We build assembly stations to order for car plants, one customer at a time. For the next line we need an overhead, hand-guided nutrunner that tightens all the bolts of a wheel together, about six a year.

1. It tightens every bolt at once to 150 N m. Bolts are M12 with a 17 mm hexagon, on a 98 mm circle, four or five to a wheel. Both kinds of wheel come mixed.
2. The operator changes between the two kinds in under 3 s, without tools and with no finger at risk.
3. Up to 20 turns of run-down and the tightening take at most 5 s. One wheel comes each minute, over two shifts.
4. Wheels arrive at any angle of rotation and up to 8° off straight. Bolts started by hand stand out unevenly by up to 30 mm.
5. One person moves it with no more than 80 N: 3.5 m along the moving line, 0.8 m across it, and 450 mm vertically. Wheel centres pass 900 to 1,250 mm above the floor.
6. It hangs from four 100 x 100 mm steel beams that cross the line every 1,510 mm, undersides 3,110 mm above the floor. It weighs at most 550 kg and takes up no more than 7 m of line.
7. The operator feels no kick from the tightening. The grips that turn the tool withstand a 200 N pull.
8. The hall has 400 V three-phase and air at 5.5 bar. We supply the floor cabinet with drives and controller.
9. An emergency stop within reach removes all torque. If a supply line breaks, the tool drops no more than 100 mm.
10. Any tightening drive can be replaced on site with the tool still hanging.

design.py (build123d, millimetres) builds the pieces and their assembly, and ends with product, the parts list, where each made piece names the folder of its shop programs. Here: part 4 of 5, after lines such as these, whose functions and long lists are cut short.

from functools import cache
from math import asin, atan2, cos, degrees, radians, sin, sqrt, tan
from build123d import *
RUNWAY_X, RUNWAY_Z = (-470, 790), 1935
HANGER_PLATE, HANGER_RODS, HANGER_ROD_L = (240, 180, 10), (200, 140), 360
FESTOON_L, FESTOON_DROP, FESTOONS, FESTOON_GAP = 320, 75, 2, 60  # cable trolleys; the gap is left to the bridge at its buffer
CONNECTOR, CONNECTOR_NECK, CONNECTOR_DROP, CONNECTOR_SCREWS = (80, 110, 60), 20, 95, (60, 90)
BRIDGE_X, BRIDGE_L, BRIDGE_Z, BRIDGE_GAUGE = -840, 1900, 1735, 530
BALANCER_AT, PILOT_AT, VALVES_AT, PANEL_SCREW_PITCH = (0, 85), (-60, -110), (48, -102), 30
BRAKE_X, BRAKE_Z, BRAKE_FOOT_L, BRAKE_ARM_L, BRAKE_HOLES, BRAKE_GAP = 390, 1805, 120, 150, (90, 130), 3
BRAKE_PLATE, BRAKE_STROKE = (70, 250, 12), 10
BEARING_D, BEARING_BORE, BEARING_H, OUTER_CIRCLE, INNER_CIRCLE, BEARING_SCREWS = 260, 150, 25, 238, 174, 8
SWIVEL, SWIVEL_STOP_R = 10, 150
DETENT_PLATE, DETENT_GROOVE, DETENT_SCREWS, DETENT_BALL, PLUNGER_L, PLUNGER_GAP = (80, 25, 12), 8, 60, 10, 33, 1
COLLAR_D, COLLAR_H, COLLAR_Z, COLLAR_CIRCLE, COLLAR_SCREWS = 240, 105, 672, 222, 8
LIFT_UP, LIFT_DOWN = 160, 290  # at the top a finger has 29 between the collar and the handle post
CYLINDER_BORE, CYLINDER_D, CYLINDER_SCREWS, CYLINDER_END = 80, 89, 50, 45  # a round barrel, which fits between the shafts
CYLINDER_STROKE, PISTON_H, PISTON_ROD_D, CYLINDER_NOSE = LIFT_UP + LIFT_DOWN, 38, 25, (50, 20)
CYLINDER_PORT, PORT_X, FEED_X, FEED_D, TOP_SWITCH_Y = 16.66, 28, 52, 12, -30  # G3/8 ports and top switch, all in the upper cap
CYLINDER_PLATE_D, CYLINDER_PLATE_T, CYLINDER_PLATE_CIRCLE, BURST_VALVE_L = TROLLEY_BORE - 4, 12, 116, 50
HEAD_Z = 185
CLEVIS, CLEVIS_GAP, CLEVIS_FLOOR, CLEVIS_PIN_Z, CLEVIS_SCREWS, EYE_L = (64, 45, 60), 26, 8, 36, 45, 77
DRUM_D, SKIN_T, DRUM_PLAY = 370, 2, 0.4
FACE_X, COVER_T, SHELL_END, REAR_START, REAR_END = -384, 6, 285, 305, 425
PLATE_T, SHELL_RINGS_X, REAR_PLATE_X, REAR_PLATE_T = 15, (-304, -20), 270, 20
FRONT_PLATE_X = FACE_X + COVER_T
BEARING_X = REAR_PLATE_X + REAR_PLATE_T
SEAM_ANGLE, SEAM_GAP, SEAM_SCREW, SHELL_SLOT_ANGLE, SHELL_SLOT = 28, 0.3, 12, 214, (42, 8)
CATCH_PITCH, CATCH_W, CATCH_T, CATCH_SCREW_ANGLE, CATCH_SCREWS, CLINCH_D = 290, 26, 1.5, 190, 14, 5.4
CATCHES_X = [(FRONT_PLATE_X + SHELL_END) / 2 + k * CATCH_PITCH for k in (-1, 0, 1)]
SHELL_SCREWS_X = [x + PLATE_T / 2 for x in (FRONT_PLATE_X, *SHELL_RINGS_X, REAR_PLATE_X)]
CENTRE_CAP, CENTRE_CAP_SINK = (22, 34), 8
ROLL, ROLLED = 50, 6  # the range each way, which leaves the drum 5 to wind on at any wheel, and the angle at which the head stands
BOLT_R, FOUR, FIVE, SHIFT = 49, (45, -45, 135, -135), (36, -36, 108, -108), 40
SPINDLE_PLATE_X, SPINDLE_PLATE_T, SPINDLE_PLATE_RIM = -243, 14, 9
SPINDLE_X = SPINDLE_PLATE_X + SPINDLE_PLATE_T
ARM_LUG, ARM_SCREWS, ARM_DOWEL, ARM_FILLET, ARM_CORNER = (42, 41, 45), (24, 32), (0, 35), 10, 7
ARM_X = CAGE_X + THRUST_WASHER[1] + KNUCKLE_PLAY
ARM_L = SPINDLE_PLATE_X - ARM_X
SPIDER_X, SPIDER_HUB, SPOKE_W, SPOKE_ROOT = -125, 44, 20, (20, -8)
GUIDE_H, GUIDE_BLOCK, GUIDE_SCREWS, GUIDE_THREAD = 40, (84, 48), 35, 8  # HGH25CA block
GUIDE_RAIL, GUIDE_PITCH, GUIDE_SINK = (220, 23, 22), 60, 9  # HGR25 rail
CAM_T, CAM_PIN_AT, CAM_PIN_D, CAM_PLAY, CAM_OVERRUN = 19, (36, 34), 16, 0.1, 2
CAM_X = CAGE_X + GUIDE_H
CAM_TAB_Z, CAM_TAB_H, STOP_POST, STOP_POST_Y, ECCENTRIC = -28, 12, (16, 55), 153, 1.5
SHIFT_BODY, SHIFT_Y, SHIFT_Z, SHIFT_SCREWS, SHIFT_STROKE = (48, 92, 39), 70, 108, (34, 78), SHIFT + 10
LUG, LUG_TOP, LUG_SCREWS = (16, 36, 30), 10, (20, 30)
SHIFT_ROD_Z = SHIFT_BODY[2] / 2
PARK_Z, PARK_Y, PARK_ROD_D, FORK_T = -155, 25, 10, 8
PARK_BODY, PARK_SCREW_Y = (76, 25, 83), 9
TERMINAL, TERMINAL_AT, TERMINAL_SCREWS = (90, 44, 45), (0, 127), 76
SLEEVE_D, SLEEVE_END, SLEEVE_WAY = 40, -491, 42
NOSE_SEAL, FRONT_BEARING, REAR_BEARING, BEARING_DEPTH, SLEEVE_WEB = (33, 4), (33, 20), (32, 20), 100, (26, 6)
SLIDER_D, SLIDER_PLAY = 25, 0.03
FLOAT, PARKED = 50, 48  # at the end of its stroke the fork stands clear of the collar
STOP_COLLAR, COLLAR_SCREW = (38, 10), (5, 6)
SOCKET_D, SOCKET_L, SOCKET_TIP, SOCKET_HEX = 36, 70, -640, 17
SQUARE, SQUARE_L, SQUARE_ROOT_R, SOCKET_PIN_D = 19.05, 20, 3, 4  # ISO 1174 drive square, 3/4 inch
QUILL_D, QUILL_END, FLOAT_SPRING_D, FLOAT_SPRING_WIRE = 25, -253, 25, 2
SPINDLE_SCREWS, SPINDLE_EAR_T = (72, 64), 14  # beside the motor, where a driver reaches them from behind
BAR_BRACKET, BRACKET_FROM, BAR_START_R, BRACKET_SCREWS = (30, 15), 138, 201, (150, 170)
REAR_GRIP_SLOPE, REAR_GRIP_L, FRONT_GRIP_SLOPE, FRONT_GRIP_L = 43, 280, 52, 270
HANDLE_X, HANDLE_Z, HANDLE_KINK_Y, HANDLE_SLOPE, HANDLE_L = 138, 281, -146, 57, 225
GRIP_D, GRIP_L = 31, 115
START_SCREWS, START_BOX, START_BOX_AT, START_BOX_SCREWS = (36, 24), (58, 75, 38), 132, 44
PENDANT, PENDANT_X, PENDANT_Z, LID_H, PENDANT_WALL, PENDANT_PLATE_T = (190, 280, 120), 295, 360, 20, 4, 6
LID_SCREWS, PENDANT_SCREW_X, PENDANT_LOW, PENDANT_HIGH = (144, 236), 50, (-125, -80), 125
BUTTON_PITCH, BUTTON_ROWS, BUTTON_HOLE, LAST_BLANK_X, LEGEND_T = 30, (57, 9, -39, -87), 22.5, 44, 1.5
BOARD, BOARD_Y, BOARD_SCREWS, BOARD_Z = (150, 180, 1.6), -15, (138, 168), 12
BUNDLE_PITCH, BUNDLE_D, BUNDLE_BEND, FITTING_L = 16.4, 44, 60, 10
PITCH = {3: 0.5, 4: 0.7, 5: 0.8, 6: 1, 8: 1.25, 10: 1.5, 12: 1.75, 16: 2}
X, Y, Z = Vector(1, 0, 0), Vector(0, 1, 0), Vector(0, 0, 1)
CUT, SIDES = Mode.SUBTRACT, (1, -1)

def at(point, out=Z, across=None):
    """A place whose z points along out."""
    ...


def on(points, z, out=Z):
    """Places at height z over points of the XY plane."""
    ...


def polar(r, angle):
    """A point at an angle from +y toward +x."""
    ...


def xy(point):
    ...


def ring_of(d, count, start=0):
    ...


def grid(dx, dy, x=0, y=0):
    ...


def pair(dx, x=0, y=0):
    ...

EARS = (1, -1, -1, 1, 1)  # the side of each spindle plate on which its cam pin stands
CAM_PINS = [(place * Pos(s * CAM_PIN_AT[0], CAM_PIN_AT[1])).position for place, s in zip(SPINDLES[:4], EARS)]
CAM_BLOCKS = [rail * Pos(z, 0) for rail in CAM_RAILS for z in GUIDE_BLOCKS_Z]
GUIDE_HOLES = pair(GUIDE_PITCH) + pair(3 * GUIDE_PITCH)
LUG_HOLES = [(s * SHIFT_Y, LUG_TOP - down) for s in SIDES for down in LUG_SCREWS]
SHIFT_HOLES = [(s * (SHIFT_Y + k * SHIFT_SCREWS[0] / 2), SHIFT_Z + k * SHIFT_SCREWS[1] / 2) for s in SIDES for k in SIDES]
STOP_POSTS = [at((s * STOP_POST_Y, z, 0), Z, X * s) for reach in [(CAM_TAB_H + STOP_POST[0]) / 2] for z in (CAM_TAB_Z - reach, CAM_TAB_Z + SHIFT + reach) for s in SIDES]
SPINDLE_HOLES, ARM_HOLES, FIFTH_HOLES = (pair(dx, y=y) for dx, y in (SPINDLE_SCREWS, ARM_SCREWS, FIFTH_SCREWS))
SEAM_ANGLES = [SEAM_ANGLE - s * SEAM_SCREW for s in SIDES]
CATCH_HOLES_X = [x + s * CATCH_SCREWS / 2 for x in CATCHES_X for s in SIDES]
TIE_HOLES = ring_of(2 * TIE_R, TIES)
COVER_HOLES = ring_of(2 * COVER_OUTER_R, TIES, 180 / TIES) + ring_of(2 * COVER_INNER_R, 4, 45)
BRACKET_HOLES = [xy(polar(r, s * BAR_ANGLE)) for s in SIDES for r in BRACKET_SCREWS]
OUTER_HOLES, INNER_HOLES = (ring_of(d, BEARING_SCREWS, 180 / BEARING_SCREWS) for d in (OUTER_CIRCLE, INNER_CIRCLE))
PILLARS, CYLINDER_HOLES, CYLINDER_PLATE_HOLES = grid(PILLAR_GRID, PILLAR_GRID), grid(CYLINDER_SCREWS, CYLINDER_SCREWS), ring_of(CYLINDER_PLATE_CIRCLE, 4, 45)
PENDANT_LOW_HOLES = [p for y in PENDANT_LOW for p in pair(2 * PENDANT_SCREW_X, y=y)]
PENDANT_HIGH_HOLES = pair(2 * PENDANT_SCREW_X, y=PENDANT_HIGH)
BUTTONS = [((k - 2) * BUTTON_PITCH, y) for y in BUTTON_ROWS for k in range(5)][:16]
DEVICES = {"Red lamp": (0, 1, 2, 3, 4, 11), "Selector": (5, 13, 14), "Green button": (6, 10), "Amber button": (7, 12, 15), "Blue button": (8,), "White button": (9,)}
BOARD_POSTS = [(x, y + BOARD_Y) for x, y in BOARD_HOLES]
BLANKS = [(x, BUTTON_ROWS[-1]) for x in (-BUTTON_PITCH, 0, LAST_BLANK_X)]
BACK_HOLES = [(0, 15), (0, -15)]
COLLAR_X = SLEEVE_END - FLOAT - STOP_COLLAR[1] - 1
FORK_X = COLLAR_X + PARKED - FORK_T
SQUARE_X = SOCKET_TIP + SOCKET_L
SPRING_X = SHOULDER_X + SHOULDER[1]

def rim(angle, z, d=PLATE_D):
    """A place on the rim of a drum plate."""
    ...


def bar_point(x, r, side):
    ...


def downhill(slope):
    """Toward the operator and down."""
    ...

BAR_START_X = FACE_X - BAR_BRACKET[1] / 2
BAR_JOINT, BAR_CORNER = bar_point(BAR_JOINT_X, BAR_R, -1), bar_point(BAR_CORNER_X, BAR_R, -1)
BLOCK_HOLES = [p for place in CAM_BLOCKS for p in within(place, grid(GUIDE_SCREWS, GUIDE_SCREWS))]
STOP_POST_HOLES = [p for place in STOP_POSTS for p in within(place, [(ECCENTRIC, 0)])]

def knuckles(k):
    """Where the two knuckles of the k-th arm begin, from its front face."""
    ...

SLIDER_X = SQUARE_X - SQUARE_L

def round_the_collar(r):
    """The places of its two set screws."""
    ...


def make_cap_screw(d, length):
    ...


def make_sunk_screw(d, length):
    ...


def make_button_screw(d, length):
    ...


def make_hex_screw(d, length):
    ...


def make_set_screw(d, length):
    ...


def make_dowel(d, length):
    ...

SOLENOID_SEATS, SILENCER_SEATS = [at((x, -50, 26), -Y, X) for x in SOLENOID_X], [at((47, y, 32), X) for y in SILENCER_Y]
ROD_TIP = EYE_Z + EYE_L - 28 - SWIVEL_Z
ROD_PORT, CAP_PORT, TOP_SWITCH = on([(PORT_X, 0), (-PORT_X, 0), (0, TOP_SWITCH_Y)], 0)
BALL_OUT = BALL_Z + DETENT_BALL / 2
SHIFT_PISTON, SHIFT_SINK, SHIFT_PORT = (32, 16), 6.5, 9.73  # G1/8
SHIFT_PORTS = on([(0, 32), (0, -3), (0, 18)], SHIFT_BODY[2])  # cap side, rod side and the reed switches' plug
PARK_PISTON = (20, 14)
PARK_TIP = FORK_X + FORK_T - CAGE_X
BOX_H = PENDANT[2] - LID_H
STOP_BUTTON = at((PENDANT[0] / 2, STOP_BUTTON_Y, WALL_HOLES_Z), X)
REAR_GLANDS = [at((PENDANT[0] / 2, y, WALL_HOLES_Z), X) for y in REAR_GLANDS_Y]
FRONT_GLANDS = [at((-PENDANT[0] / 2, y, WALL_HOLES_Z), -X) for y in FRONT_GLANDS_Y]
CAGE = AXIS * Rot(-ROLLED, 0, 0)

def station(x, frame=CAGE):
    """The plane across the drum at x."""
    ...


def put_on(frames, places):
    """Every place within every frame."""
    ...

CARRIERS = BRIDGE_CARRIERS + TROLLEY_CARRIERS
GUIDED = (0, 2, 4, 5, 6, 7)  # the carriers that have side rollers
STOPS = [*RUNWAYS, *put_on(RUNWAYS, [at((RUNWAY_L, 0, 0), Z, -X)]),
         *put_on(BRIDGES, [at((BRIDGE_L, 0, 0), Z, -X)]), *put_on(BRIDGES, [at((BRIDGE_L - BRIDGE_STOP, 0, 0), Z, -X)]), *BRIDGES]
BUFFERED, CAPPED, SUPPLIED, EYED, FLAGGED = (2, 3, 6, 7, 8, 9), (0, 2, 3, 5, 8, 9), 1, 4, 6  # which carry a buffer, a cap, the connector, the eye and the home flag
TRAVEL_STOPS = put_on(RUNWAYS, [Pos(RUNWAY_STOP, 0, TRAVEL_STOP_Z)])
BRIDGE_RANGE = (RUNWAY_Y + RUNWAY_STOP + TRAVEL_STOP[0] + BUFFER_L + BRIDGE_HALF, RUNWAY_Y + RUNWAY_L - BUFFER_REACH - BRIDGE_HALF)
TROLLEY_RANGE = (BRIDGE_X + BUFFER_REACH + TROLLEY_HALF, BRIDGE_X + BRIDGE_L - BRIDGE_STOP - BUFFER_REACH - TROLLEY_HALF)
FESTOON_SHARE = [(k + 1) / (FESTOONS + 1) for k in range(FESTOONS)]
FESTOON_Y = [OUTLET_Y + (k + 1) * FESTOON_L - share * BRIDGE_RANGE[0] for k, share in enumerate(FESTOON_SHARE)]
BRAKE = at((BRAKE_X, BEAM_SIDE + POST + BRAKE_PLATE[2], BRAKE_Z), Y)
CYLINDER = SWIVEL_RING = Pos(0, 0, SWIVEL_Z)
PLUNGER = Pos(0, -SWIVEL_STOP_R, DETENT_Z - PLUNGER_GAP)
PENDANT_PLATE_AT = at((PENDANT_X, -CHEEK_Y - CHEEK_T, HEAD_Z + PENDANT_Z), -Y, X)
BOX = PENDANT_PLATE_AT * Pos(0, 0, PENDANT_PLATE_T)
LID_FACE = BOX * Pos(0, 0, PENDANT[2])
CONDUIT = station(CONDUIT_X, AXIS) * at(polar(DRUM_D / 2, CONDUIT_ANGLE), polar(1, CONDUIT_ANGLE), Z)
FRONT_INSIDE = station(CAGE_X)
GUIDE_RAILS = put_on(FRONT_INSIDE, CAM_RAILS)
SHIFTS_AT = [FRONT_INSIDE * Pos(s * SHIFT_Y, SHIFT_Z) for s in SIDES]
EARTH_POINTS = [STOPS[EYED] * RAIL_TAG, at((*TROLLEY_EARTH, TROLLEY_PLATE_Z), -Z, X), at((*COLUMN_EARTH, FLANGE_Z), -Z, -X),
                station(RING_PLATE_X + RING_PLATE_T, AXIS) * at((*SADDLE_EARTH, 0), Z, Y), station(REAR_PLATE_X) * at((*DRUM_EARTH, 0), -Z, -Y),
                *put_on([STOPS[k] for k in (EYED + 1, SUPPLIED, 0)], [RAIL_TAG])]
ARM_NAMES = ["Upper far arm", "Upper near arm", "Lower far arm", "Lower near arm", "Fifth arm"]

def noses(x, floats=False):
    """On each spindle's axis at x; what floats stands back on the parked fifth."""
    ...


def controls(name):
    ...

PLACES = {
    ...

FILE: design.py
    # pendant
    "Pendant plate": [PENDANT_PLATE_AT],
    "Pendant box": [BOX],
    "Pendant screw": put_on(BOX, on(PENDANT_LOW_HOLES, PENDANT_WALL)),
    "Pendant top screw": put_on(BOX, on(PENDANT_HIGH_HOLES, PENDANT_WALL)),
    "Pendant board": [BOX * Pos(0, BOARD_Y, BOARD_Z)],
    "Board screw": put_on(BOX, on(BOARD_POSTS, BOARD_Z + BOARD[2])),
    "Pendant lid": [BOX * Pos(0, 0, BOX_H)],
    "Pendant lid screw": put_on(LID_FACE, on(grid(*LID_SCREWS), -5)),
    "Legend holder": [LID_FACE * Pos(*p) for p in BUTTONS],
    "Legend": [LID_FACE * Pos(x, y + 23, LEGEND_T) for x, y in BUTTONS],
    "Red lamp": controls("Red lamp"),
    "Selector": controls("Selector"),
    "Green button": controls("Green button"),
    "Amber button": controls("Amber button"),
    "Blue button": controls("Blue button"),
    "White button": controls("White button"),
    "Blanking plug": put_on(LID_FACE, on(BLANKS, 0)),
    "Stop button": [BOX * STOP_BUTTON],
    "Control nut": put_on(LID_FACE, on(BUTTONS + BLANKS, -PENDANT_WALL, -Z)) + [BOX * STOP_BUTTON * Pos(0, 0, -PENDANT_WALL - 6)],
    "Large gland": put_on(BOX, REAR_GLANDS) + [CONDUIT],
    "Large gland nut": put_on(put_on(BOX, REAR_GLANDS), [Pos(0, 0, -PENDANT_WALL - 5)]) + [CONDUIT * Pos(0, 0, -SKIN_T - 5.62)],
    "Small gland": put_on(BOX, FRONT_GLANDS),
    "Small gland nut": put_on(put_on(BOX, FRONT_GLANDS), [Pos(0, 0, -PENDANT_WALL - 5)]),
    # cage
    "Front cover": [station(FACE_X)],
    "Front cover screw": put_on(station(FACE_X), on(COVER_HOLES, 0, -Z)),
    "Front plate": [station(FRONT_PLATE_X)],
    "Shell ring": [station(x) for x in SHELL_RINGS_X],
    "Spider": [station(SPIDER_X)],
    "Rear plate": [station(REAR_PLATE_X)],
    "Tie bar": put_on(FRONT_INSIDE, on(TIE_HOLES, 0)),
    "Front tie screw": put_on(station(FRONT_PLATE_X), on(TIE_HOLES, 0, -Z)),
    "Rear tie screw": put_on(station(BEARING_X), on(TIE_HOLES, 0)),
    "Near shell": [station(FRONT_PLATE_X)],
    "Far shell": [station(FRONT_PLATE_X)],
    "Shell screw": [station(x) * rim(angle, 0, DRUM_D) for angle in SEAM_ANGLES for x in SHELL_SCREWS_X],
    "Catch": [station(x) for x in CATCHES_X],
    "Catch screw": [station(x) * rim(CATCH_SCREW_ANGLE, 0, DRUM_D + 2 * CATCH_T) for x in CATCH_HOLES_X],
    "Catch nut": [station(x) * rim(CATCH_SCREW_ANGLE, 0, DRUM_D - 2 * SKIN_T) * at((0, 0, 0), -Z) for x in CATCH_HOLES_X],
    "Centre cap": [station(FACE_X) * at((0, 0, 0), -Z)],
    "Centre screw": [station(FACE_X - CENTRE_CAP[1] + CENTRE_CAP_SINK) * at((0, 0, 0), -Z)],

    "Bar bracket": [CAGE * at(bar_point(BAR_START_X, BRACKET_FROM, s), bar_point(0, 1, s), X) for s in SIDES],
    "Bar bracket screw": put_on(station(FACE_X - BAR_BRACKET[1]), on(BRACKET_HOLES, 0, -Z)),
    "Main bar": [CAGE],
    "Brace bar": [CAGE],
    "Grip bar": [CAGE * at(BAR_JOINT, downhill(FRONT_GRIP_SLOPE), X)],
    "Valve terminal": [station(REAR_PLATE_X) * at((*TERMINAL_AT, 0), -Z, X)],
    "Terminal screw": put_on(station(REAR_PLATE_X), on(pair(TERMINAL_SCREWS, *TERMINAL_AT), -6, -Z)),
    # pattern change
    "Guide rail": GUIDE_RAILS,
    "Guide rail screw": put_on(GUIDE_RAILS, on(GUIDE_HOLES, GUIDE_RAIL[2] - GUIDE_SINK)),
    "Guide block": put_on(FRONT_INSIDE, CAM_BLOCKS),
    "Block screw": put_on(station(CAM_X), on(BLOCK_HOLES, CAM_T)),
    "Cam plate": [station(CAM_X)],
    "Cam lug": [station(CAM_X) * Pos(s * SHIFT_Y, LUG_TOP) for s in SIDES],
    "Lug screw": put_on(station(CAM_X), on(LUG_HOLES, CAM_T)),
    "Cam pin": put_on(station(SPINDLE_X), on(map(xy, CAM_PINS), 0, -Z)),
    "Hinge shaft": [FRONT_INSIDE],
    "Hinge screw": [station(SPIDER_X + PLATE_T)],
    "Thrust washer": [FRONT_INSIDE],
    **{name: [place] for name, place in zip(ARM_NAMES, noses(ARM_X)[:4] + noses(CAM_X + CAM_T)[4:])},
    "Hinge bush": [station(ARM_X + z) for k in range(4) for z in knuckles(k)],
    "Fifth arm screw": put_on(noses(CAM_X)[4], on(FIFTH_HOLES, 0, -Z)),
    "Stop post": put_on(FRONT_INSIDE, STOP_POSTS),
    "Stop post screw": put_on(FRONT_INSIDE, on(STOP_POST_HOLES, STOP_POST[1])),
    "Shift cylinder": SHIFTS_AT,
    "Holding valve": put_on(SHIFTS_AT, [SHIFT_PORTS[1] * Pos(0, 0, FITTING_L)]),
    "Shift rod": [FRONT_INSIDE * at((s * SHIFT_Y, LUG_TOP, SHIFT_ROD_Z), Y) for s in SIDES],
    "Shift screw": put_on(FRONT_INSIDE, on(SHIFT_HOLES, SHIFT_BODY[2] - SHIFT_SINK)),
    "Park cylinder": [FRONT_INSIDE * Pos(0, PARK_Z)],
    "Park rod": put_on(FRONT_INSIDE, on(pair(2 * PARK_Y, y=PARK_Z), 0)),
    "Park screw": put_on(station(FRONT_PLATE_X), on(pair(2 * PARK_SCREW_Y, y=PARK_Z), 0, -Z)),
    "Fork": [station(FORK_X)],
    "Fork screw": put_on(station(FORK_X), on(pair(2 * PARK_Y, y=PARK_Z), 0, -Z)),
    # spindles
    "Spindle plate": [place if s > 0 else place * at((0, 0, SPINDLE_PLATE_T), -Z, -X) for place, s in zip(noses(SPINDLE_PLATE_X), EARS)],
    "Spindle": noses(SPINDLE_X),
    "Spindle output": noses(SPINDLE_X),
    "Spindle screw": put_on(noses(SPINDLE_X), on(SPINDLE_HOLES, SPINDLE_EAR_T)),
    "Arm screw": put_on(noses(SPINDLE_PLATE_X - ARM_LUG[2]), on(ARM_HOLES, 0, -Z)),
    "Arm dowel": put_on(noses(SPINDLE_PLATE_X), on([ARM_DOWEL], -10)),
    "Sleeve": noses(SLEEVE_END),
    "Nose seal": noses(SLEEVE_END),
    "Front bearing": noses(SLEEVE_END + NOSE_SEAL[1]),
    "Rear bearing": noses(SLEEVE_END + BEARING_DEPTH - REAR_BEARING[1]),
    "Slider": noses(SLIDER_X, True),
    "Float spring": noses(SPRING_X)[:4],
    "Parked spring": noses(SPRING_X, True)[4:],
    "Stop collar": noses(COLLAR_X, True)[4:],
    "Set screw": put_on(noses(COLLAR_X, True)[4], round_the_collar((SLIDER_D - SLIDER_PLAY) / 2 + COLLAR_SCREW[1])),
    "Socket": noses(SOCKET_TIP, True),
    "Socket pin": put_on(noses(SQUARE_X - SQUARE_L / 2, True), [at((3 - SOCKET_D / 2, 0, 0), X)]),
    "Socket ring": noses(SQUARE_X - SQUARE_L / 2, True),
}


def copies(name, piece):
    return [place * piece for place in PLACES[name]]


# Screws and dowels: standard, diameter, length. Screws in metal are class 10.9, set with medium thread locker.
# The clamp screws are tightened to 20 N m, which bends the yokes with 230 MPa; the earth screws are set dry, with the toothed washer under the tag.
FASTENERS = {
    "Hanger screw": ("ISO4762", 10, 25), "Stop screw": ("ISO4762", 6, 20), "End cap screw": ("ISO4762", 6, 16), "Connector screw": ("ISO4762", 6, 16),
    "Bridge screw": ("ISO4017", 10, 70), "Eye screw": ("ISO4762", 6, 20), "Clamp screw": ("ISO4762", 8, 70), "Panel screw": ("ISO4762", 6, 16),
    "Beam screw": ("ISO4762", 5, 12), "Service screw": ("ISO4762", 6, 10), "Rubber screw": ("ISO7380", 8, 25), "Earth screw": ("ISO4762", 6, 8),
    "Clip screw": ("ISO4762", 6, 10), "Unit screw": ("ISO4762", 5, 12), "Brake screw": ("ISO4762", 6, 25), "Swivel screw": ("ISO4762", 8, 30), "Swivel pin": ("ISO2338", 12, 32),
    "Outer ring screw": ("ISO4762", 8, 35), "Inner ring screw": ("ISO4762", 8, 40), "Cylinder screw": ("ISO4762", 10, 30), "Cylinder plate screw": ("ISO4762", 8, 25),
    "Travel stop screw": ("ISO4762", 6, 16), "Zone screw": ("ISO4762", 4, 25), "Detent screw": ("ISO4762", 6, 25),
    "Limit screw": ("ISO4762", 4, 40), "Limit cam screw": ("ISO4762", 6, 20),
    "Collar screw": ("ISO4762", 6, 25), "Bushing cap screw": ("ISO4762", 5, 16), "Pillar screw": ("ISO4762", 12, 200),
    "Shaft stop screw": ("ISO4762", 8, 20), "Shaft foot dowel": ("ISO2338", 6, 16), "Shaft screw": ("ISO4762", 16, 60), "Clevis pin": ("ISO2338", 20, 60),
    "Clevis screw": ("ISO4762", 10, 25), "Foot screw": ("ISO4762", 12, 30), "Foot dowel": ("ISO2338", 10, 24), "Lid screw": ("ISO7380", 5, 10),
    "Handle screw": ("ISO4762", 8, 25), "Start bracket screw": ("ISO4762", 6, 12), "Start box screw": ("ISO4762", 4, 12),
    "Pendant screw": ("ISO4762", 6, 20), "Pendant top screw": ("ISO4762", 6, 10), "Board screw": ("ISO4762", 3, 8), "Pendant lid screw": ("ISO4762", 4, 25),
    "Front cover screw": ("ISO4762", 6, 20), "Front tie screw": ("ISO10642", 10, 40), "Rear tie screw": ("ISO4762", 10, 45), "Shell screw": ("ISO7380", 6, 12),
    "Bar bracket screw": ("ISO4762", 6, 35), "Terminal screw": ("ISO4762", 5, 16), "Guide rail screw": ("ISO4762", 6, 25), "Block screw": ("ISO4762", 6, 25),
    "Lug screw": ("ISO4762", 5, 30), "Hinge screw": ("ISO10642", 8, 25), "Shift screw": ("ISO4762", 6, 45),
    "Park screw": ("ISO10642", 5, 25), "Fork screw": ("ISO4762", 6, 20), "Spindle screw": ("ISO4762", 8, 25), "Arm screw": ("ISO4762", 8, 55),
    "Arm dowel": ("ISO2338", 6, 20), "Fifth arm screw": ("ISO4762", 10, 35), "Stop post screw": ("ISO4762", 6, 65), "Centre screw": ("ISO4762", 8, 60),
    "Catch screw": ("ISO7380", 4, 8), "Set screw": ("ISO4026", *COLLAR_SCREW), "Socket pin": ("ISO2338", SOCKET_PIN_D, SOCKET_D - 6),
}


def standard(name):
    kind, d, length = FASTENERS[name]
    return {"ISO4762": make_cap_screw, "ISO10642": make_sunk_screw, "ISO7380": make_button_screw, "ISO4017": make_hex_screw, "ISO4026": make_set_screw,
            "ISO2338": make_dowel}[kind](d, length)


# ---------------------------------------------------------------- pieces
STEEL, SHEET, BAR, ALU, HARD_ALU = "mild steel S235", "steel DC01", "steel C45", "aluminium 6061-T6", "aluminium 7075-T6"
YELLOW, BLACK, BLUE, SILVER, ZINC, BLACKENED = "#e2c014 paint", "#17171a paint", "#27364d paint", "aluminium", "zinc steel", "blackened steel"
ANODISED, STRONG, ALLOY = "black anodised", "structural steel S355", "alloy steel 42CrMo4"  # 42CrMo4 is bought quenched and tempered
MADE = {
    ("aluminium 6063-T6", SILVER): ["Runway rail", "Bridge rail"],
    (ALU, SILVER): ["Stop block", "Travel stop", "End cap", "Connector plate", "Bundle eye", "End truck", "Bridge block", "Bushing carrier", "Pillar", "Bushing cap",
                    "Shell ring", "Centre cap", "Limit cam"],
    (ALU, ANODISED): ["Collar", "Front cover", "Valve panel", "Brake plate", "Sensor plate"],
    (HARD_ALU, SILVER): ["Clevis", "Front plate", "Spider"],
    (HARD_ALU, ANODISED): ["Shaft foot", "Rear plate"],
    (STEEL, BLUE): ["Hanger plate"],
    (STEEL, ZINC): ["Slot nut", "Shaft stop", "Cam lug", "Home flag", "Cylinder plate"],
    (STEEL, BLACKENED): ["Clamp plate", "Foot plate", "Fork", "Service strip"],
    (STRONG, BLACKENED): ["Yoke"],
    (STRONG, BLACK): ["Start bracket", "Bar bracket", "Main bar", "Brace bar", "Grip bar"],
    (STRONG, YELLOW): ["Handle tube"],
    (STEEL, YELLOW): ["Near beam", "Far beam", "Cross beam", "Trolley plate", "Panel post", "Brake post", "Brake foot", "Brake arm",
                      "Column tube", "Top flange", "Bottom flange", "Saddle plate", "Saddle rib", "Near cheek", "Far cheek", "Ring plate",
                      "Handle post", "Pendant plate"],
    (SHEET, YELLOW): ["Near shell", "Far shell", "Rear hoop", "Rear lid", "Duct cover"],
    (BAR, BLACKENED): ["Tie bar", "Anchor pin", "Stop collar", "Stop post", "Detent plate"],
    (ALLOY, BLACKENED): ["Cam plate", "Sleeve", *ARM_NAMES, "Spindle plate", "Hinge shaft", "Roll pin"],
    ("case-hardening steel 16MnCr5", BLACKENED): ["Slider"],
    ("hardened shaft steel", "chrome"): ["Guide shaft"],
    ("spring steel", BLACKENED): ["Roll spring", "Float spring", "Parked spring"],
    ("FR4", "green plastic"): ["Pendant board"],
}


def thread(d, place, depth, male=False, pitch=None):
    """A bought part's thread, running in against the place's z."""
    return {"male": male, "d": d, "pitch": pitch or PITCH[d], "from": list(place.position), "to": list((place * Pos(0, 0, -depth)).position)}


def threads(d, places, depth):
    return [thread(d, place, depth) for place in places]


def bought(name, finish, material, grams, *tapped):
    return {"bought": name, "finish": finish, "material": material, "grams": grams, **({"threads": list(tapped)} if tapped else {})}


HERE = Location()
CARRIER = "light-crane carrier 250 kg, polyamide wheels on sealed ball bearings"
RING_BEARING = "sealed four-point ring bearing 260 x 150 x 25"
LIFT_CYLINDER = "low-friction round air cylinder 80 x 450, self-adjusting end cushions, extended rod, rear ports, with end-of-stroke sensor 24 V"
DETENT = "spring ball plunger M16, 70 N"
SERVICE_UNIT = "air service unit G3/8: shut-off valve, filter-regulator, gauge, pressure switch 24 V"
VALVE_BLOCK = "air valve block with two 3/2 valves and a live outlet"
PILOT_REGULATOR, BRAKE_UNIT = "precision air regulator G1/8", "single-acting air brake cylinder 32 x 10 with friction pad"
START_SWITCH = "guarded start switch 24 V"
SHIFT_CYLINDER, PARK_CYLINDER = "air cylinder 32 x 50 with two reed switches 24 V", "twin-rod air cylinder 20 x 50 with two reed switches 24 V"
SPINDLE = "nutrunner spindle 150 N m 400 rpm: brushless motor 400 V 1.5 kW with thermal protector, resolver, planetary gearbox 40:1, torque transducer, offset output"
ENCLOSURE, GREY, BLUE_PLASTIC = "polycarbonate enclosure 280 x 190 x 120", "#c9cac2 plastic", "#3f8fd6 plastic"
PANEL_THREADS, BACK_THREADS = threads(5, on(pair(PANEL_SCREW_PITCH), 0, -Z), 10), threads(5, on(BACK_HOLES, 0, -Z), 10)
G38, G18, DEVICE_THREAD = 1.337, 0.907, thread(22, HERE, 14, True, 1)
BOUGHT = {
    "Hanger rod": {"bought": f"ROD M16x{HANGER_ROD_L}"}, "Hanger nut": {"bought": "ISO4032 M16"}, "Rod nut": {"bought": "ISO4035 M20x1.5"},
    "Socket ring": {"bought": "ORING 30x3"}, "Detent nut": {"bought": "ISO4035 M16"}, "Catch nut": {"bought": "CLINCH M4"},
    "Catch": bought("toggle catch, stainless, with curved base", "stainless steel", "stainless steel", 45),
    "Detent plunger": bought(DETENT, BLACKENED, "steel", 35, thread(16, HERE, PLUNGER_L, True)), "Detent ball": bought(DETENT, "steel", "steel", 4),
    "Zone sensor": bought("flat inductive proximity sensor 24 V, 20 mm range", "black plastic", "PBT", 90),
    "Limit switch": bought("limit switch with roller plunger and two positively opening contacts", "black plastic", "PA6", 180),
    "Nose seal": bought("shaft seal 25 x 33 x 4", "black rubber", "rubber", 3), "Hinge bush": bought("PTFE-lined steel bush 28 x 32 x 12", "steel", "steel", 16),
    "Front bearing": bought("needle roller bearing NK 25/20, greased", "steel", "steel", 42), "Rear bearing": bought("drawn-cup needle roller bearing HK 2520, greased", "steel", "steel", 33),
    "Buffer": bought("cellular rubber buffer 40 x 80 with M8 stud", "black rubber", "rubber", 75, thread(8, HERE, 10, True)),
    "Stop rubber": bought("rubber bush 25 x 12 on a steel core, for M8", "black rubber", "rubber", 12),
    "Earth tag": bought("ring terminal M6 for 4 mm2 earth wire", "tin", "copper", 4),
    "Toothed washer": bought("toothed lock washer DIN 6798 M6", ZINC, "steel", 0.4), "Wire clip": bought("cable clamp, P-clip for 4 mm wire and M6", "black plastic", "PA6", 1),
    "Eye grommet": bought("split grommet for a 52 hole in a 10 plate", "black rubber", "rubber", 14),
    "Rope clip": bought("wire rope clip DIN 741 for 4 mm rope", ZINC, "steel", 14),
    "Cam pin": bought("hardened dowel pin ISO 8734 16 x 90", "steel", "steel", 141), "Thrust washer": bought("bronze thrust washer 28 x 42 x 3", "bronze", "bronze", 20),
    "Connector": bought("heavy-duty supply connector 400 V 16 A with signal inserts", "grey paint", "aluminium", 900, *threads(6, on(grid(*CONNECTOR_SCREWS), 0, -Z), 14)),
    "Air coupling": bought("bulkhead air coupling M16 x 1.5", "brass", "brass", 70, thread(16, HERE, 24, True, 1.5)),
    "Coupling nut": bought("lock nut M16 x 1.5", "brass", "brass", 6, thread(16, at((0, 0, 5)), 5, pitch=1.5)),
    "Cable trolley": bought("festoon cable trolley with saddle and clamp for a 44 bundle", "dark grey plastic", "PA6", 550),
    "Carrier": bought(CARRIER, SILVER, "aluminium", 720), "Load wheels": bought(CARRIER, "white plastic", "PA6", 130),
    "Reaction wheels": bought(CARRIER, "white plastic", "PA6", 130), "Side roller": bought(CARRIER, "white plastic", "PA6", 2),
    "Balance regulator": bought("pilot-operated precision relieving air regulator G3/8", "#a9a792 paint", "aluminium", 900, *PANEL_THREADS),
    "Pilot regulator": bought(PILOT_REGULATOR, "light grey paint", "aluminium", 250, *PANEL_THREADS), "Pilot knob": bought(PILOT_REGULATOR, BLUE_PLASTIC, "PA6", 15),
    "Valve block": bought(VALVE_BLOCK, SILVER, "aluminium", 1100, *PANEL_THREADS, *threads(12, SILENCER_SEATS, 10), *threads(10, SOLENOID_SEATS, 10)),
    "Solenoid": bought("solenoid operator 24 V 2 W with plug", "black plastic", "PA6", 70, thread(10, HERE, 8, True)),
    "Silencer": bought("throttle silencer M12", SILVER, "aluminium", 70, thread(12, HERE, 8, True)),
    "Service unit": bought(SERVICE_UNIT, "#cfd2d6 paint", "aluminium", 1500), "Filter knob": bought(SERVICE_UNIT, BLUE_PLASTIC, "PA6", 30),
    "Shut-off knob": bought(SERVICE_UNIT, BLUE_PLASTIC, "PA6", 15), "Gauge": bought(SERVICE_UNIT, "black plastic", "ABS", 60),
    "Brake cylinder": bought(BRAKE_UNIT, "grey paint", "aluminium", 120, thread(22, HERE, BRAKE_PLATE[2], True, 1.5)), "Brake pad": bought(BRAKE_UNIT, "steel", "steel", 70),
    "Home sensor": bought("inductive proximity sensor 24 V, 15 mm range", "#8c2a22 plastic", "PBT", 180, *BACK_THREADS),
    "Junction box": bought("sensor junction box 24 V", "grey plastic", "PC", 250, *BACK_THREADS),
    "Outer ring": bought(RING_BEARING, BLACKENED, "steel", 3300, *threads(8, on(OUTER_HOLES, 0, -Z), BEARING_H - 1)),
    "Inner ring": bought(RING_BEARING, BLACKENED, "steel", 2700, *threads(8, on(INNER_HOLES, BEARING_H), BEARING_H - 1)),
    "Lift cylinder": bought(LIFT_CYLINDER, SILVER, "aluminium", 3600, *threads(10, on(CYLINDER_HOLES, 0), 22),
                            *(thread(CYLINDER_PORT, port, 16, pitch=G38) for port in (ROD_PORT, CAP_PORT))),
    "Piston rod": bought(LIFT_CYLINDER, "chrome", "steel", 3600, thread(20, at((0, 0, ROD_TIP + 40)), 40, True, 1.5)),
    "Burst valve": bought("hose-burst valve G3/8, shuts at 500 Nl/min", SILVER, "aluminium", 45, thread(CYLINDER_PORT, HERE, 10, True, G38),
                          thread(CYLINDER_PORT, at((0, 0, BURST_VALVE_L)), 14, pitch=G38)),
    "Lock valve": bought("piloted 2/2 blocking valve G3/8, spring closed", SILVER, "aluminium", 110, thread(CYLINDER_PORT, HERE, 10, True, G38)),
    "Holding valve": bought("piloted 2/2 blocking valve G1/8, spring closed", SILVER, "aluminium", 35, thread(SHIFT_PORT, HERE, 7, True, G18)),
    "Breather": bought("sintered breather G3/8", "bronze", "bronze", 35, thread(CYLINDER_PORT, HERE, 10, True, G38)),
    "Lower bushing": bought("linear ball bushing LME 40", "steel", "steel", 780), "Upper bushing": bought("linear ball bushing KH 4060", "steel", "steel", 190),
    "Wiper": bought("polyurethane wiper 40 x 48", "black rubber", "rubber", 3),
    "Rod eye": bought("rod eye ISO 8139 M20 x 1.5", ZINC, "steel", 400, thread(20, at((0, 0, EYE_L)), 33, pitch=1.5)),
    "Grommet": bought("split strain-relief grommet for a 64 hole", "black rubber", "rubber", 15), "Grip": bought("rubber handle grip 22 x 115", "#2b2b2b rubber", "rubber", 55),
    "Start box": bought(START_SWITCH, GREY, "PC", 160, *threads(4, on(pair(START_BOX_SCREWS), 0, -Z), 10)),
    "Start guard": bought(START_SWITCH, "black plastic", "PC", 40), "Start button": bought(START_SWITCH, "#19b57a plastic", "PC", 8),
    "Pendant box": bought(ENCLOSURE, GREY, "PC", 750, *threads(4, on(grid(*LID_SCREWS), BOX_H), 14), *threads(3, on(BOARD_POSTS, BOARD_Z), 8)),
    "Pendant lid": bought(ENCLOSURE + ", lid", GREY, "PC", 300),
    "Legend holder": bought("legend holder 30 x 47", "black plastic", "PA6", 2), "Legend": bought("legend plate 27 x 14", "white plastic", "ABS", 0.3),
    "Red lamp": bought("22 mm pilot lamp 24 V 0.5 W", "#c4222c plastic", "PC", 25, DEVICE_THREAD),
    "Selector": bought("22 mm selector switch 24 V", "black plastic", "PC", 30, DEVICE_THREAD),
    **{f"{colour} button": bought(f"22 mm lit push button 24 V, {colour.lower()}", f"{shade} plastic", "PC", 30, DEVICE_THREAD)
       for colour, shade in (("Green", "#19b57a"), ("Amber", "#e39b14"), ("Blue", "#2d5c9e"), ("White", "#f2f2f2"))},
    "Blanking plug": bought("22 mm blanking plug", "#333333 plastic", "PA6", 7, DEVICE_THREAD),
    "Stop button": bought("22 mm emergency stop switch 24 V, two channels", "#c8281e plastic", "PC", 50, DEVICE_THREAD),
    "Control nut": bought("fixing nut M22 x 1", "black plastic", "PA6", 2, thread(22, at((0, 0, 6)), 6, pitch=1)),
    **{f"{size} gland": bought(f"cable gland M{d} x 1.5", "grey plastic", "PA6", d * 0.7, thread(d, HERE, 10, True, 1.5)) for size, d in (("Large", 25), ("Small", 16))},
    **{f"{size} gland nut": bought(f"gland lock nut M{d} x 1.5", "grey plastic", "PA6", 2, thread(d, at((0, 0, 5)), 5, pitch=1.5)) for size, d in (("Large", 25), ("Small", 16))},
    "Valve terminal": bought("valve terminal with I/O module 24 V 3 W, two 5/3 valves with open centre, two-stage pressure regulator", "grey plastic", "PA6", 300),
    "Guide rail": bought("linear guide rail HGR25, 220 long", "steel", "steel", 710),
    "Guide block": bought("linear guide block HGH25CA", "steel", "steel", 510, *threads(6, on(grid(GUIDE_SCREWS, GUIDE_SCREWS), GUIDE_H), GUIDE_THREAD)),
    "Shift cylinder": bought(SHIFT_CYLINDER, SILVER, "aluminium", 360, thread(SHIFT_PORT, SHIFT_PORTS[1] * Pos(0, 0, FITTING_L), 9, pitch=G18)),
    "Shift rod": bought(SHIFT_CYLINDER, "chrome", "steel", 120, thread(8, HERE, 11, True)),
    "Park cylinder": bought(PARK_CYLINDER, SILVER, "aluminium", 300, *threads(5, on(pair(2 * PARK_SCREW_Y), 0, -Z), 12)),
    "Park rod": bought(PARK_CYLINDER, "chrome", "steel", 140, thread(6, at((0, 0, PARK_TIP), -Z), 15)),
    "Spindle": bought(SPINDLE, "steel", "steel", 5400),
    "Spindle output": bought(SPINDLE, "steel", "steel", 600),
    "Socket": bought("impact socket 17 mm, 3/4 inch drive, 70 long", "steel", "steel", 290),
}
PIECES = {
    **{name: {"folder": name.lower().replace(" ", "_"), "material": material, "finish": finish} for (material, finish), names in MADE.items() for name in names},
    **{name: {"bought": f"{kind} {'' if kind == 'ISO2338' else 'M'}{d}x{length}"} for name, (kind, d, length) in FASTENERS.items()},
    **BOUGHT,
}


def every(*names):
    """All copies of the named pieces."""
    return [f"{name}-{k + 1}" for name in names for k in range(len(PLACES[name]))]


def share(k, of, *names):
    """The k-th of so many equal lots of each piece's copies."""
    return [copy for name in names for size in [len(PLACES[name]) // of] for copy in every(name)[k * size:(k + 1) * size]]


def one(name, k):
    return f"{name}-{k + 1}"


# ---------------------------------------------------------------- bodies and joins
SPRINGS = every("Float spring", "Parked spring")
CARRIER_PARTS = ("Carrier", "Load wheels", "Reaction wheels")
NOSE_PARTS = ("Rear bearing", "Front bearing", "Nose seal")
ARMS = [f"arm {k + 1}" for k in range(4)] + ["carriage"]


def earth(k):
    """An earth screw, and on trolley, column, saddle and drum the clip that holds its wire."""
    return share(k, len(EARTH_POINTS), "Toothed washer", "Earth tag", "Earth screw") + (share(k - 1, 4, "Wire clip", "Clip screw") if 0 < k < 5 else [])


def rollers(k):
    return share(GUIDED.index(k), len(GUIDED), "Side roller") if k in GUIDED else []


def spindle_case(k):
    return every(ARM_NAMES[k]) + share(k, 5, "Spindle plate", "Arm screw", "Arm dowel", "Spindle", "Spindle screw", "Sleeve", *NOSE_PARTS)


BODIES = {
    "runway": every("Runway rail"),
    **{f"festoon {k + 1}": [one("Cable trolley", k)] for k in range(FESTOONS)},
    "bridge": every("Bridge rail", "End truck", "Bridge block", "Bridge screw", "Bundle eye", "Eye grommet", "Eye screw", "Home flag", "Limit cam", "Limit cam screw") + earth(0) + earth(5)
    + share(0, 2, *CARRIER_PARTS, "Yoke") + rollers(0) + rollers(2) + every("Slot nut")[8:]
    + every("Stop block")[4:] + every("Stop screw")[8:] + every("Buffer")[4:] + every("End cap")[3:] + every("End cap screw")[8:],
    "trolley": every("Near beam", "Far beam", "Cross beam", "Trolley plate", "Panel post", "Brake post", "Brake foot", "Brake arm", "Clamp plate",
                     "Clamp screw", "Rope clip", "Valve panel", "Panel screw", "Beam screw", "Service screw", "Unit screw", "Balance regulator", "Pilot regulator", "Pilot knob", "Valve block",
                     "Solenoid", "Silencer", "Service strip", "Service unit", "Filter knob", "Shut-off knob", "Gauge", "Brake plate", "Brake screw", "Brake cylinder",
                     "Sensor plate", "Home sensor", "Junction box", "Detent plate", "Detent screw") + share(1, 2, *CARRIER_PARTS, "Yoke") + every("Side roller")[4:] + earth(1)
    + share(0, 2, "Inner ring", "Swivel screw", "Stop rubber", "Rubber screw"),
    "brake pad": every("Brake pad"),
    "column": every("Column tube", "Top flange", "Bottom flange", "Swivel pin", "Detent plunger", "Detent nut", "Lift cylinder", "Burst valve", "Lock valve", "Breather",
                    "Cylinder plate", "Cylinder plate screw", "Cylinder screw", "Collar",
                    "Collar screw", "Lower bushing", "Wiper", "Bushing cap", "Bushing cap screw", "Pillar", "Pillar screw", "Bushing carrier", "Upper bushing")
    + ["Outer ring-1"] + share(1, 2, "Swivel screw") + earth(2),
    "detent ball": every("Detent ball"),
    "saddle": every("Piston rod", "Guide shaft", "Shaft stop", "Shaft stop screw", "Shaft foot", "Shaft foot dowel", "Shaft screw", "Rod nut", "Rod eye",
                    "Clevis", "Clevis pin", "Clevis screw", "Foot plate", "Foot screw", "Foot dowel", "Saddle plate", "Saddle rib", "Near cheek", "Far cheek",
                    "Ring plate", "Outer ring screw", "Anchor pin", "Roll spring", "Rear hoop", "Rear lid", "Duct cover", "Lid screw", "Grommet", "Handle post",
                    "Handle screw", "Handle tube", "Start bracket", "Start bracket screw", "Start box", "Start guard", "Start button", "Start box screw",
                    "Pendant plate", "Pendant box", "Pendant screw", "Pendant top screw", "Pendant board", "Board screw", "Pendant lid", "Pendant lid screw",
                    "Legend holder", "Legend", *DEVICES, "Blanking plug", "Stop button", "Control nut", "Large gland", "Large gland nut", "Small gland",
                    "Small gland nut") + ["Grip-1"] + share(1, 2, "Outer ring", "Stop rubber", "Rubber screw") + earth(3),
    "drum": every("Front cover", "Front cover screw", "Front plate", "Shell ring", "Spider", "Rear plate", "Tie bar", "Front tie screw",
                  "Rear tie screw", "Near shell", "Far shell", "Shell screw", "Catch", "Catch screw", "Catch nut", "Centre cap", "Centre screw",
                  "Stop post", "Stop post screw", "Holding valve", "Bar bracket", "Bar bracket screw", "Main bar", "Brace bar", "Grip bar", "Valve terminal",
                  "Terminal screw", "Guide rail", "Guide rail screw", "Shift cylinder", "Shift screw", "Park cylinder", "Park screw", "Inner ring screw",
                  "Roll pin", "Hinge shaft", "Hinge screw", "Thrust washer") + ["Inner ring-2", "Grip-2", "Grip-3"] + earth(4),
    "fork": every("Fork", "Fork screw", "Park rod"),
    **{ARMS[k]: spindle_case(k) + share(k, 4, "Hinge bush", "Cam pin") for k in range(4)},
    "carriage": spindle_case(4) + every("Guide block", "Block screw", "Cam plate", "Fifth arm screw", "Cam lug", "Lug screw", "Shift rod"),
    **{f"output {k + 1}": [one("Spindle output", k), SPRINGS[k]] for k in range(5)},
    **{f"socket {k + 1}": share(k, 5, "Slider", "Socket", "Socket pin", "Socket ring") + every("Stop collar", "Set screw") * (k == 4) for k in range(5)},
}
# All welds are MAG fillets, but the rear cover's corner seam and the handlebar, which are TIG welded
WELDS = [
    *[(beam, cross) for beam in every("Near beam", "Far beam", "Trolley plate") for cross in every("Cross beam")],
    *[("Far beam-1", post) for post in every("Panel post", "Brake post")],
    ("Brake post-1", "Brake foot-1"), ("Brake foot-1", "Brake arm-1"),
    ("Column tube-1", "Top flange-1"), ("Column tube-1", "Bottom flange-1"),
    *[("Saddle plate-1", part) for part in every("Saddle rib", "Near cheek", "Far cheek", "Ring plate")],
    ("Ring plate-1", "Near cheek-1"), ("Ring plate-1", "Far cheek-1"), ("Rear hoop-1", "Rear lid-1"), ("Handle post-1", "Handle tube-1"),
    ("Bar bracket-1", "Brace bar-1"), ("Bar bracket-2", "Main bar-1"), ("Main bar-1", "Brace bar-1"), ("Main bar-1", "Grip bar-1"),
]
PRESSED = [
    ("Swivel pin-1", "Top flange-1"), ("Roll pin-1", "Rear plate-1"), ("Anchor pin-1", "Ring plate-1"), ("Clevis pin-1", "Clevis-1"),
    *[(pin, "Foot plate-1") for pin in every("Shaft foot dowel", "Foot dowel")],
    *[(bushing, "Bushing carrier-1") for bushing in every("Upper bushing")],
    *zip(every("Grip"), every("Handle tube", "Main bar", "Grip bar")), *[(nut, "Far shell-1") for nut in every("Catch nut")],
    *zip(every("Cam pin"), every("Spindle plate")), *[p for name in NOSE_PARTS for p in zip(every(name), every("Sleeve"))],
    *[p for name in ("Sleeve", "Arm dowel") for p in zip(every(name), every(*ARM_NAMES))],
    *[(bush, one(ARM_NAMES[k], 0)) for k in range(4) for bush in share(k, 4, "Hinge bush")],
]
JOINS = [[*p, "weld"] for p in WELDS] + [[*p, "press"] for p in PRESSED] + [[*p, "glue"] for p in zip(every("Legend"), every("Legend holder"))]


# ---------------------------------------------------------------- joints
def spot(frame, *point):
    """A point of a frame, in the product."""
    return (frame * Pos(*point)).position


def way(frame, direction):
    return spot(frame, Vector(direction).normalized()) - frame.position


def joint(name, kind, base, moves, point, axis, travel=None, **more):
    return {"name": name, "type": kind, "on": base, "moves": moves, "at": list(Vector(point)), "axis": list(axis), **({"range": list(travel)} if travel else {}), **more}


def stop(name, value, a, b):
    return {"joint": name, "at": value, "between": [a, b]}


ACROSS = station(0)
FLOAT_RANGES = [(0, FLOAT)] * 4 + [(-PARKED, FLOAT - PARKED)]
JOINTS = [
    joint("bridge", "slide", "runway", "bridge", (RUNWAY_X[0], 0, RUNWAY_Z), Y, BRIDGE_RANGE),
    *[joint(f"festoon {k + 1}", "slide", "runway", f"festoon {k + 1}", (RUNWAY_X[1], y, RUNWAY_Z), Y, [part * v for v in BRIDGE_RANGE])
      for k, (y, part) in enumerate(zip(FESTOON_Y, FESTOON_SHARE))],
    joint("trolley", "slide", "bridge", "trolley", (0, 0, BRIDGE_Z), X, TROLLEY_RANGE),
    joint("parking brake", "slide", "trolley", "brake pad", BRAKE.position, -Y, (0, BRAKE_GAP)),
    joint("swivel", "hinge", "trolley", "column", SWIVEL_RING.position, Z, (-SWIVEL, SWIVEL), holds_by=["Detent ball-1", "Detent plate-1"]),
    joint("detent", "slide", "column", "detent ball", PLUNGER.position, Z, (-BALL_OUT, 0)),
    joint("lift", "slide", "column", "saddle", (0, 0, COLLAR_Z), Z, (-LIFT_DOWN, LIFT_UP)),
    joint("roll", "hinge", "saddle", "drum", (BEARING_X + BEARING_H / 2, 0, HEAD_Z), -X, (-ROLL - ROLLED, ROLL - ROLLED)),
    joint("park", "slide", "drum", "fork", PLACES["Park cylinder"][0].position, -X, (0, FLOAT)),
    joint("pattern", "slide", "drum", "carriage", station(CAM_X).position, way(ACROSS, Y), (0, SHIFT), after={"park": FLOAT}),
    *[joint(f"spread {k + 1}", "hinge", "drum", ARMS[k], (ARM_X + ARM_L / 2, 0, HEAD_Z), X if a > b else -X, (0, abs(a - b)))
      for k, (a, b) in enumerate(zip(FOUR, FIVE))],
    *[joint(f"spindle {k + 1}", "hinge", ARMS[k], f"output {k + 1}", place.position, -X) for k, place in enumerate(noses(SPINDLE_X))],
    *[joint(f"float {k + 1}", "slide", f"output {k + 1}", f"socket {k + 1}", place.position, X, FLOAT_RANGES[k]) for k, place in enumerate(noses(QUILL_END))],
]
END_STOPS = [
    stop("bridge", BRIDGE_RANGE[0], "Carrier-1", "Buffer-1"), stop("bridge", BRIDGE_RANGE[1], "Carrier-3", "Buffer-3"),
    stop("trolley", TROLLEY_RANGE[0], "Carrier-6", "Buffer-7"), stop("trolley", TROLLEY_RANGE[1], "Carrier-5", "Buffer-5"),
    stop("parking brake", 0, "Brake pad-1", "Brake cylinder-1"), stop("parking brake", BRAKE_GAP, "Brake pad-1", "Bridge rail-2"),
    stop("swivel", -SWIVEL, "Swivel pin-1", "Stop rubber-1"), stop("swivel", SWIVEL, "Swivel pin-1", "Stop rubber-2"),
    *[stop("lift", v, "Piston rod-1", "Lift cylinder-1") for v in (-LIFT_DOWN, LIFT_UP)],
    stop("roll", ROLL - ROLLED, "Roll pin-1", "Stop rubber-3"), stop("roll", -ROLL - ROLLED, "Roll pin-1", "Stop rubber-4"),
    *[stop("park", v, "Park rod-1", "Park cylinder-1") for v in (0, FLOAT)], stop("pattern", 0, "Cam plate-1", "Stop post-1"), stop("pattern", SHIFT, "Cam plate-1", "Stop post-3"),
    *[stop(f"float {k + 1}", v, one("Slider", k), one(part, k)) for k in range(5) for v, part in zip(FLOAT_RANGES[k], ("Sleeve", "Spindle output"))],
]
SUPPLY_BAR, GENTLE_BAR = 5.5, 4
MOTOR_WATTS, MOTOR_RPM, RATED_AMPS, PEAK_AMPS, GEAR_RATIO, GEAR_SHARE = 1500, 16000, 3, 16, 40, 0.85
SPINDLE_TORQUE = MOTOR_WATTS / radians(6 * MOTOR_RPM) * GEAR_RATIO * GEAR_SHARE


def thrust(bore, rod=0, bar=SUPPLY_BAR):
    """Newtons of a cylinder."""
    return round(bar * 0.0785 * (bore ** 2 - rod ** 2))


def air_drive(name, case, rod, newtons, speed, peak=None, brake=False):
    return {"joint": name, "by": [case, rod], "rated": newtons, "peak": peak or newtons, "speed": speed, "brake": brake}


DRIVES = [
    air_drive("lift", "Lift cylinder-1", "Piston rod-1", thrust(CYLINDER_BORE, PISTON_ROD_D), 300, brake=True),
    # The far cylinder carries the weight of carriage and arms. The near one moves them at 4 bar, against seals and guides at any roll of the drum,
    # and gets full pressure only once its reed switch reports the stop post. The holding valves are the brake.
    air_drive("pattern", "Shift cylinder-2", "Shift rod-2", thrust(SHIFT_PISTON[0], 12) + thrust(SHIFT_PISTON[0], 12, GENTLE_BAR), 40, 2 * thrust(SHIFT_PISTON[0], 12), True),
    air_drive("park", "Park cylinder-1", "Park rod-1", 2 * thrust(PARK_PISTON[0], PARK_ROD_D, GENTLE_BAR), 50),
    air_drive("parking brake", "Brake cylinder-1", "Brake pad-1", thrust(32), 30),
    # A nutrunner runs the bolt down at its rated 30 N m, and has its peak of 162 N m for the last half second
    *[{"joint": f"spindle {k + 1}", "by": share(k, 5, "Spindle", "Spindle output"), "rated": round(SPINDLE_TORQUE), "peak": round(SPINDLE_TORQUE * PEAK_AMPS / RATED_AMPS),
       "speed": 6 * MOTOR_RPM / GEAR_RATIO, "brake": False} for k in range(5)],
]


# ---------------------------------------------------------------- order of assembly
def put(what, side=None, travel=0, **more):
    what = every(what) if what in list(PLACES) else [what] if isinstance(what, str) else what
    return {"put": what, **({"from": list(side), "travel": travel} if side else {}), **more}


def group(name, steps, side, travel):
    """Built aside, then brought in as one."""
    return [{"group": name, "steps": steps}, put("@" + name, side, travel)]


def earth_steps(k):
    return [put(copy, way(EARTH_POINTS[k], Z), 15) for copy in earth(k)]

def stop_steps(k, travel):
    """A stop block with its buffer slides in from the rail's end and is screwed from below; then its cap or the eye."""
    out, fitted = way(STOPS[k], -X), [put(one("Stop block", k))]
    if k in BUFFERED:
        fitted.append(put(one("Buffer", len(TRAVEL_STOPS) + BUFFERED.index(k)), -out, 15))
    steps = group(f"stop {k + 1}", fitted, out, travel) if fitted[1:] else [put(one("Stop block", k), out, travel)]
    steps += [put("Home flag", -Z, 10)] * (k == FLAGGED) + [put(share(k, len(STOPS), "Stop screw"), -Z, 25)]
    if k in CAPPED:
        steps += [put(one("End cap", CAPPED.index(k)), out, 10), put(share(CAPPED.index(k) + 1, len(CAPPED) + 1, "End cap screw"), out, 20)]
    if k == EYED:
        steps += [put("Bundle eye", out, 15), put("Eye screw", out, 25), put("Eye grommet", out, 15)]
    return steps


def carrier_steps(k, side, travel):
    return group(f"carrier {k + 1}", [put(share(k, 8, *CARRIER_PARTS) + rollers(k)), put(one("Yoke", k), way(CARRIERS[k], Y), 60)], side, travel)


def arm_steps(k):
    """An arm gets its bushes, its sleeve with the bearings, and its spindle plate."""
    bushes = [put(bush, X * s, 15) for bush, s in zip(share(k, 4, "Hinge bush"), (-1, 1))] if k < 4 else []
    return [put(ARM_NAMES[k]), *bushes, put(one("Arm dowel", k), X, 15), put(one("Sleeve", k), X, 270),
            *[put(one(name, k), -X, travel) for name, travel in zip(NOSE_PARTS, (105, 30, 10))],
            *group(f"spindle plate {k + 1}", [put(one("Spindle plate", k))] + [put(one("Cam pin", k), X, 95)] * (k < 4), X, 95), put(share(k, 5, "Arm screw"), -X, 75)]


def spindle_steps(k):
    """Slider, spring and spindle go in from behind, and come out the same way."""
    return [put(one("Slider", k), X, 380), put(SPRINGS[k], X, 150), put(share(k, 5, "Spindle", "Spindle output"), X, 90), put(share(k, 5, "Spindle screw"), X, 30)]


def travel_stop_steps(k):
    screws = share(k, 2, "Travel stop screw")
    return [*group(f"travel stop {k + 1}", [put(one("Travel stop", k)), put(one("Buffer", k), Y, 15)], -Y, 960), put(screws[:2], -X, 20), put(screws[2:], X, 20)]


def shell_steps(side):
    """Each half shell comes from its own side."""
    name, angle = ("Near shell", "Far shell")[side], SEAM_ANGLE + (-90, 90)[side]
    nuts = [put("Catch nut", way(ACROSS, -polar(1, CATCH_SCREW_ANGLE)), 5)]
    fitted = group("far shell", [put(name), *nuts], way(ACROSS, polar(1, angle)), 200) if side else [put(name, way(ACROSS, polar(1, angle)), 200)]
    return [*fitted, put(share(side, 2, "Shell screw"), way(ACROSS, polar(1, SEAM_ANGLES[side])), 15)]


def socket_steps(k):
    return [put(one("Socket", k), -X, 25), put(one("Socket pin", k), way(noses(0)[k], X), 35), put(one("Socket ring", k), -X, 70)]


def from_the_side(screws, holes, lift):
    """Screws between the column's flanges come in from outside, then along the tube."""
    return [put(screw, path=[[0, 0, lift], [x, y, 0]]) for screw, (x, y) in zip(screws, holes)]


def gland_steps(size, k, out):
    return [put(one(f"{size} gland", k), out, 15), put(one(f"{size} gland nut", k), -out, 8)]


CRANE_ORDER = [
    put(every("Hanger plate")[:16]), put("Hanger rod", -Z, 200), put(share(0, 4, "Hanger nut"), Z, 70), put(share(1, 4, "Hanger nut"), -Z, 190),
    put(share(2, 4, "Hanger nut"), -Z, 130),
    *[step for k in range(2) for step in group(f"runway {k + 1}", [
        put(one("Runway rail", k)), put(share(k, 3, "Slot nut")[:2], -Y, 2750), put(share(k, 3, "Slot nut")[2:], Y, 1900),
        put(share(4 + k, 6, "Hanger plate"), Z, 20), put(share(k, 2, "Hanger screw"), Z, 30)], -Z, 130)],
    put(share(3, 4, "Hanger nut"), -Z, 110),
    *travel_stop_steps(0), *travel_stop_steps(1), *stop_steps(0, 50), *stop_steps(SUPPLIED, 50), *earth_steps(6), *earth_steps(7),
    put("Zone sensor", X, 10), put("Zone screw", X, 30), put("Limit switch", X, 10), put("Limit screw", X, 45),
    *group("connector", [put("Connector plate"), put("Connector", Y, 10), put("Connector screw", -Y, 20), put("Air coupling", Y, 30), put("Coupling nut", -Y, 25)],
           -Y, 90), put(share(0, len(CAPPED) + 1, "End cap screw"), -Y, 20),
    put("Cable trolley-1", Y, 5250), put("Cable trolley-2", Y, 4400),
    *group("bridge", [
        put("Bridge rail"), put(every("Slot nut")[8::2], -X, 430), put(every("Slot nut")[9::2], X, 330), put("End truck", Z, 10), put("Bridge block", Z, 10),
        *[step for k in range(4) for step in carrier_steps(k, Z, 20)], put("Bridge screw", Z, 75),
        put("Limit cam", X, 10), put("Limit cam screw", X, 25), *earth_steps(0), *earth_steps(5)], Y, 3450),
    *stop_steps(2, 130), *stop_steps(3, 130), *stop_steps(6, 200), *stop_steps(7, 200), *stop_steps(EYED, 70), *stop_steps(5, 50),
]
TROLLEY_ORDER = [
    *group("trolley", [
        put("Far beam"), put("Cross beam", -Y, 20), put("Near beam", -Y, 20), put("Trolley plate", -Z, 20), put("Panel post", Y, 20), put("Brake post", Y, 20),
        put("Brake foot", X, 20), put("Brake arm", Z, 20), put(share(0, 2, "Stop rubber"), -Z, 15), put(share(0, 2, "Rubber screw"), -Z, 30), *earth_steps(1),
        put("Detent plate", -Z, 10), put("Detent screw", Z, 30),
        *[step for k in range(4) for step in [*carrier_steps(4 + k, Z, 20), put(one("Clamp plate", k), -Z, 20), put(share(k, 4, "Clamp screw"), -Z, 75)]],
        put("Rope clip", -Z, 10),
        *group("panel", [put("Valve panel"), put("Balance regulator", Y, 10), put(every("Pilot regulator", "Pilot knob"), Y, 10),
                         put("Valve block", Y, 10), put("Solenoid", -Z, 15), put("Silencer", -X, 15), put(every("Unit screw")[:6], -Y, 15)], Y, 20),
        put("Panel screw", Y, 20),
        *group("sensors", [put("Sensor plate"), put("Home sensor", Y, 10), put(every("Unit screw")[6:8], -Y, 15), put("Junction box", -Y, 10),
                           put(every("Unit screw")[8:], Y, 15)], -Y, 50),
        put(every("Beam screw")[:2], -Y, 15), put("Service strip", -X, 10), put(every("Beam screw")[2:], -X, 15),
        put(every("Service unit", "Filter knob", "Shut-off knob", "Gauge"), -X, 200), put("Service screw", -X, 15),
        put("Brake plate", Y, 10), put("Brake screw", Y, 30), put(every("Brake cylinder", "Brake pad"), Y, 35)], -X, 1300),
    *stop_steps(8, 130), *stop_steps(9, 130),
]
COLUMN_ORDER = [
    *group("column", [
        put("Column tube"), put("Top flange", Z, 20), put("Bottom flange", -Z, 20), put("Swivel pin", Z, 20), *earth_steps(2),
        put(["Outer ring-1", "Inner ring-1"], Z, 30), *from_the_side(share(1, 2, "Swivel screw"), OUTER_HOLES, -35),
        *group("guide unit", [
            put("Collar"), put("Lower bushing", -Z, 85), put("Wiper", -Z, 10), put("Bushing cap", -Z, 10), put("Bushing cap screw", -Z, 20), put("Pillar", Z, 10),
            *group("bushing carrier", [put("Bushing carrier"), put("Upper bushing", -Z, 65)], Z, 10), put("Guide shaft", -Z, 600), put("Pillar screw", Z, 205),
            put("Shaft stop", Z, 10), put("Shaft stop screw", Z, 25)], -Z, 780),
        *from_the_side(every("Collar screw"), ring_of(COLLAR_CIRCLE, COLLAR_SCREWS), 30),
        *group("cylinder", [put(every("Lift cylinder", "Piston rod")), put("Cylinder plate", Z, 25), put("Cylinder screw", Z, 35), put("Burst valve", Z, 25),
                            put("Lock valve", Z, 15), put("Breather", Z, 25)], Z, 1160),
        put("Cylinder plate screw", Z, 30), put("Rod nut", -Z, 45), put("Rod eye", -Z, 35), put("Clevis", -Z, 60), put("Clevis pin", -X, 65), put("Shaft foot", -Z, 35),
        *group("foot", [put("Foot plate"), put("Shaft foot dowel", Z, 12), put("Foot dowel", -Z, 12),
                        *group("handle", [put("Handle post"), put("Handle tube", -Y, 45), put("Grip-1", downhill(HANDLE_SLOPE), GRIP_L)], Z, 10),
                        put("Handle screw", -Z, 30)], -Z, 80),
        put("Shaft screw", -Z, 65), put("Clevis screw", -Z, 30)], -Z, 80),
    put(share(0, 2, "Swivel screw"), Z, 35), put(every("Detent plunger", "Detent ball"), -Z, 30), put("Detent nut", -Z, 15),
]
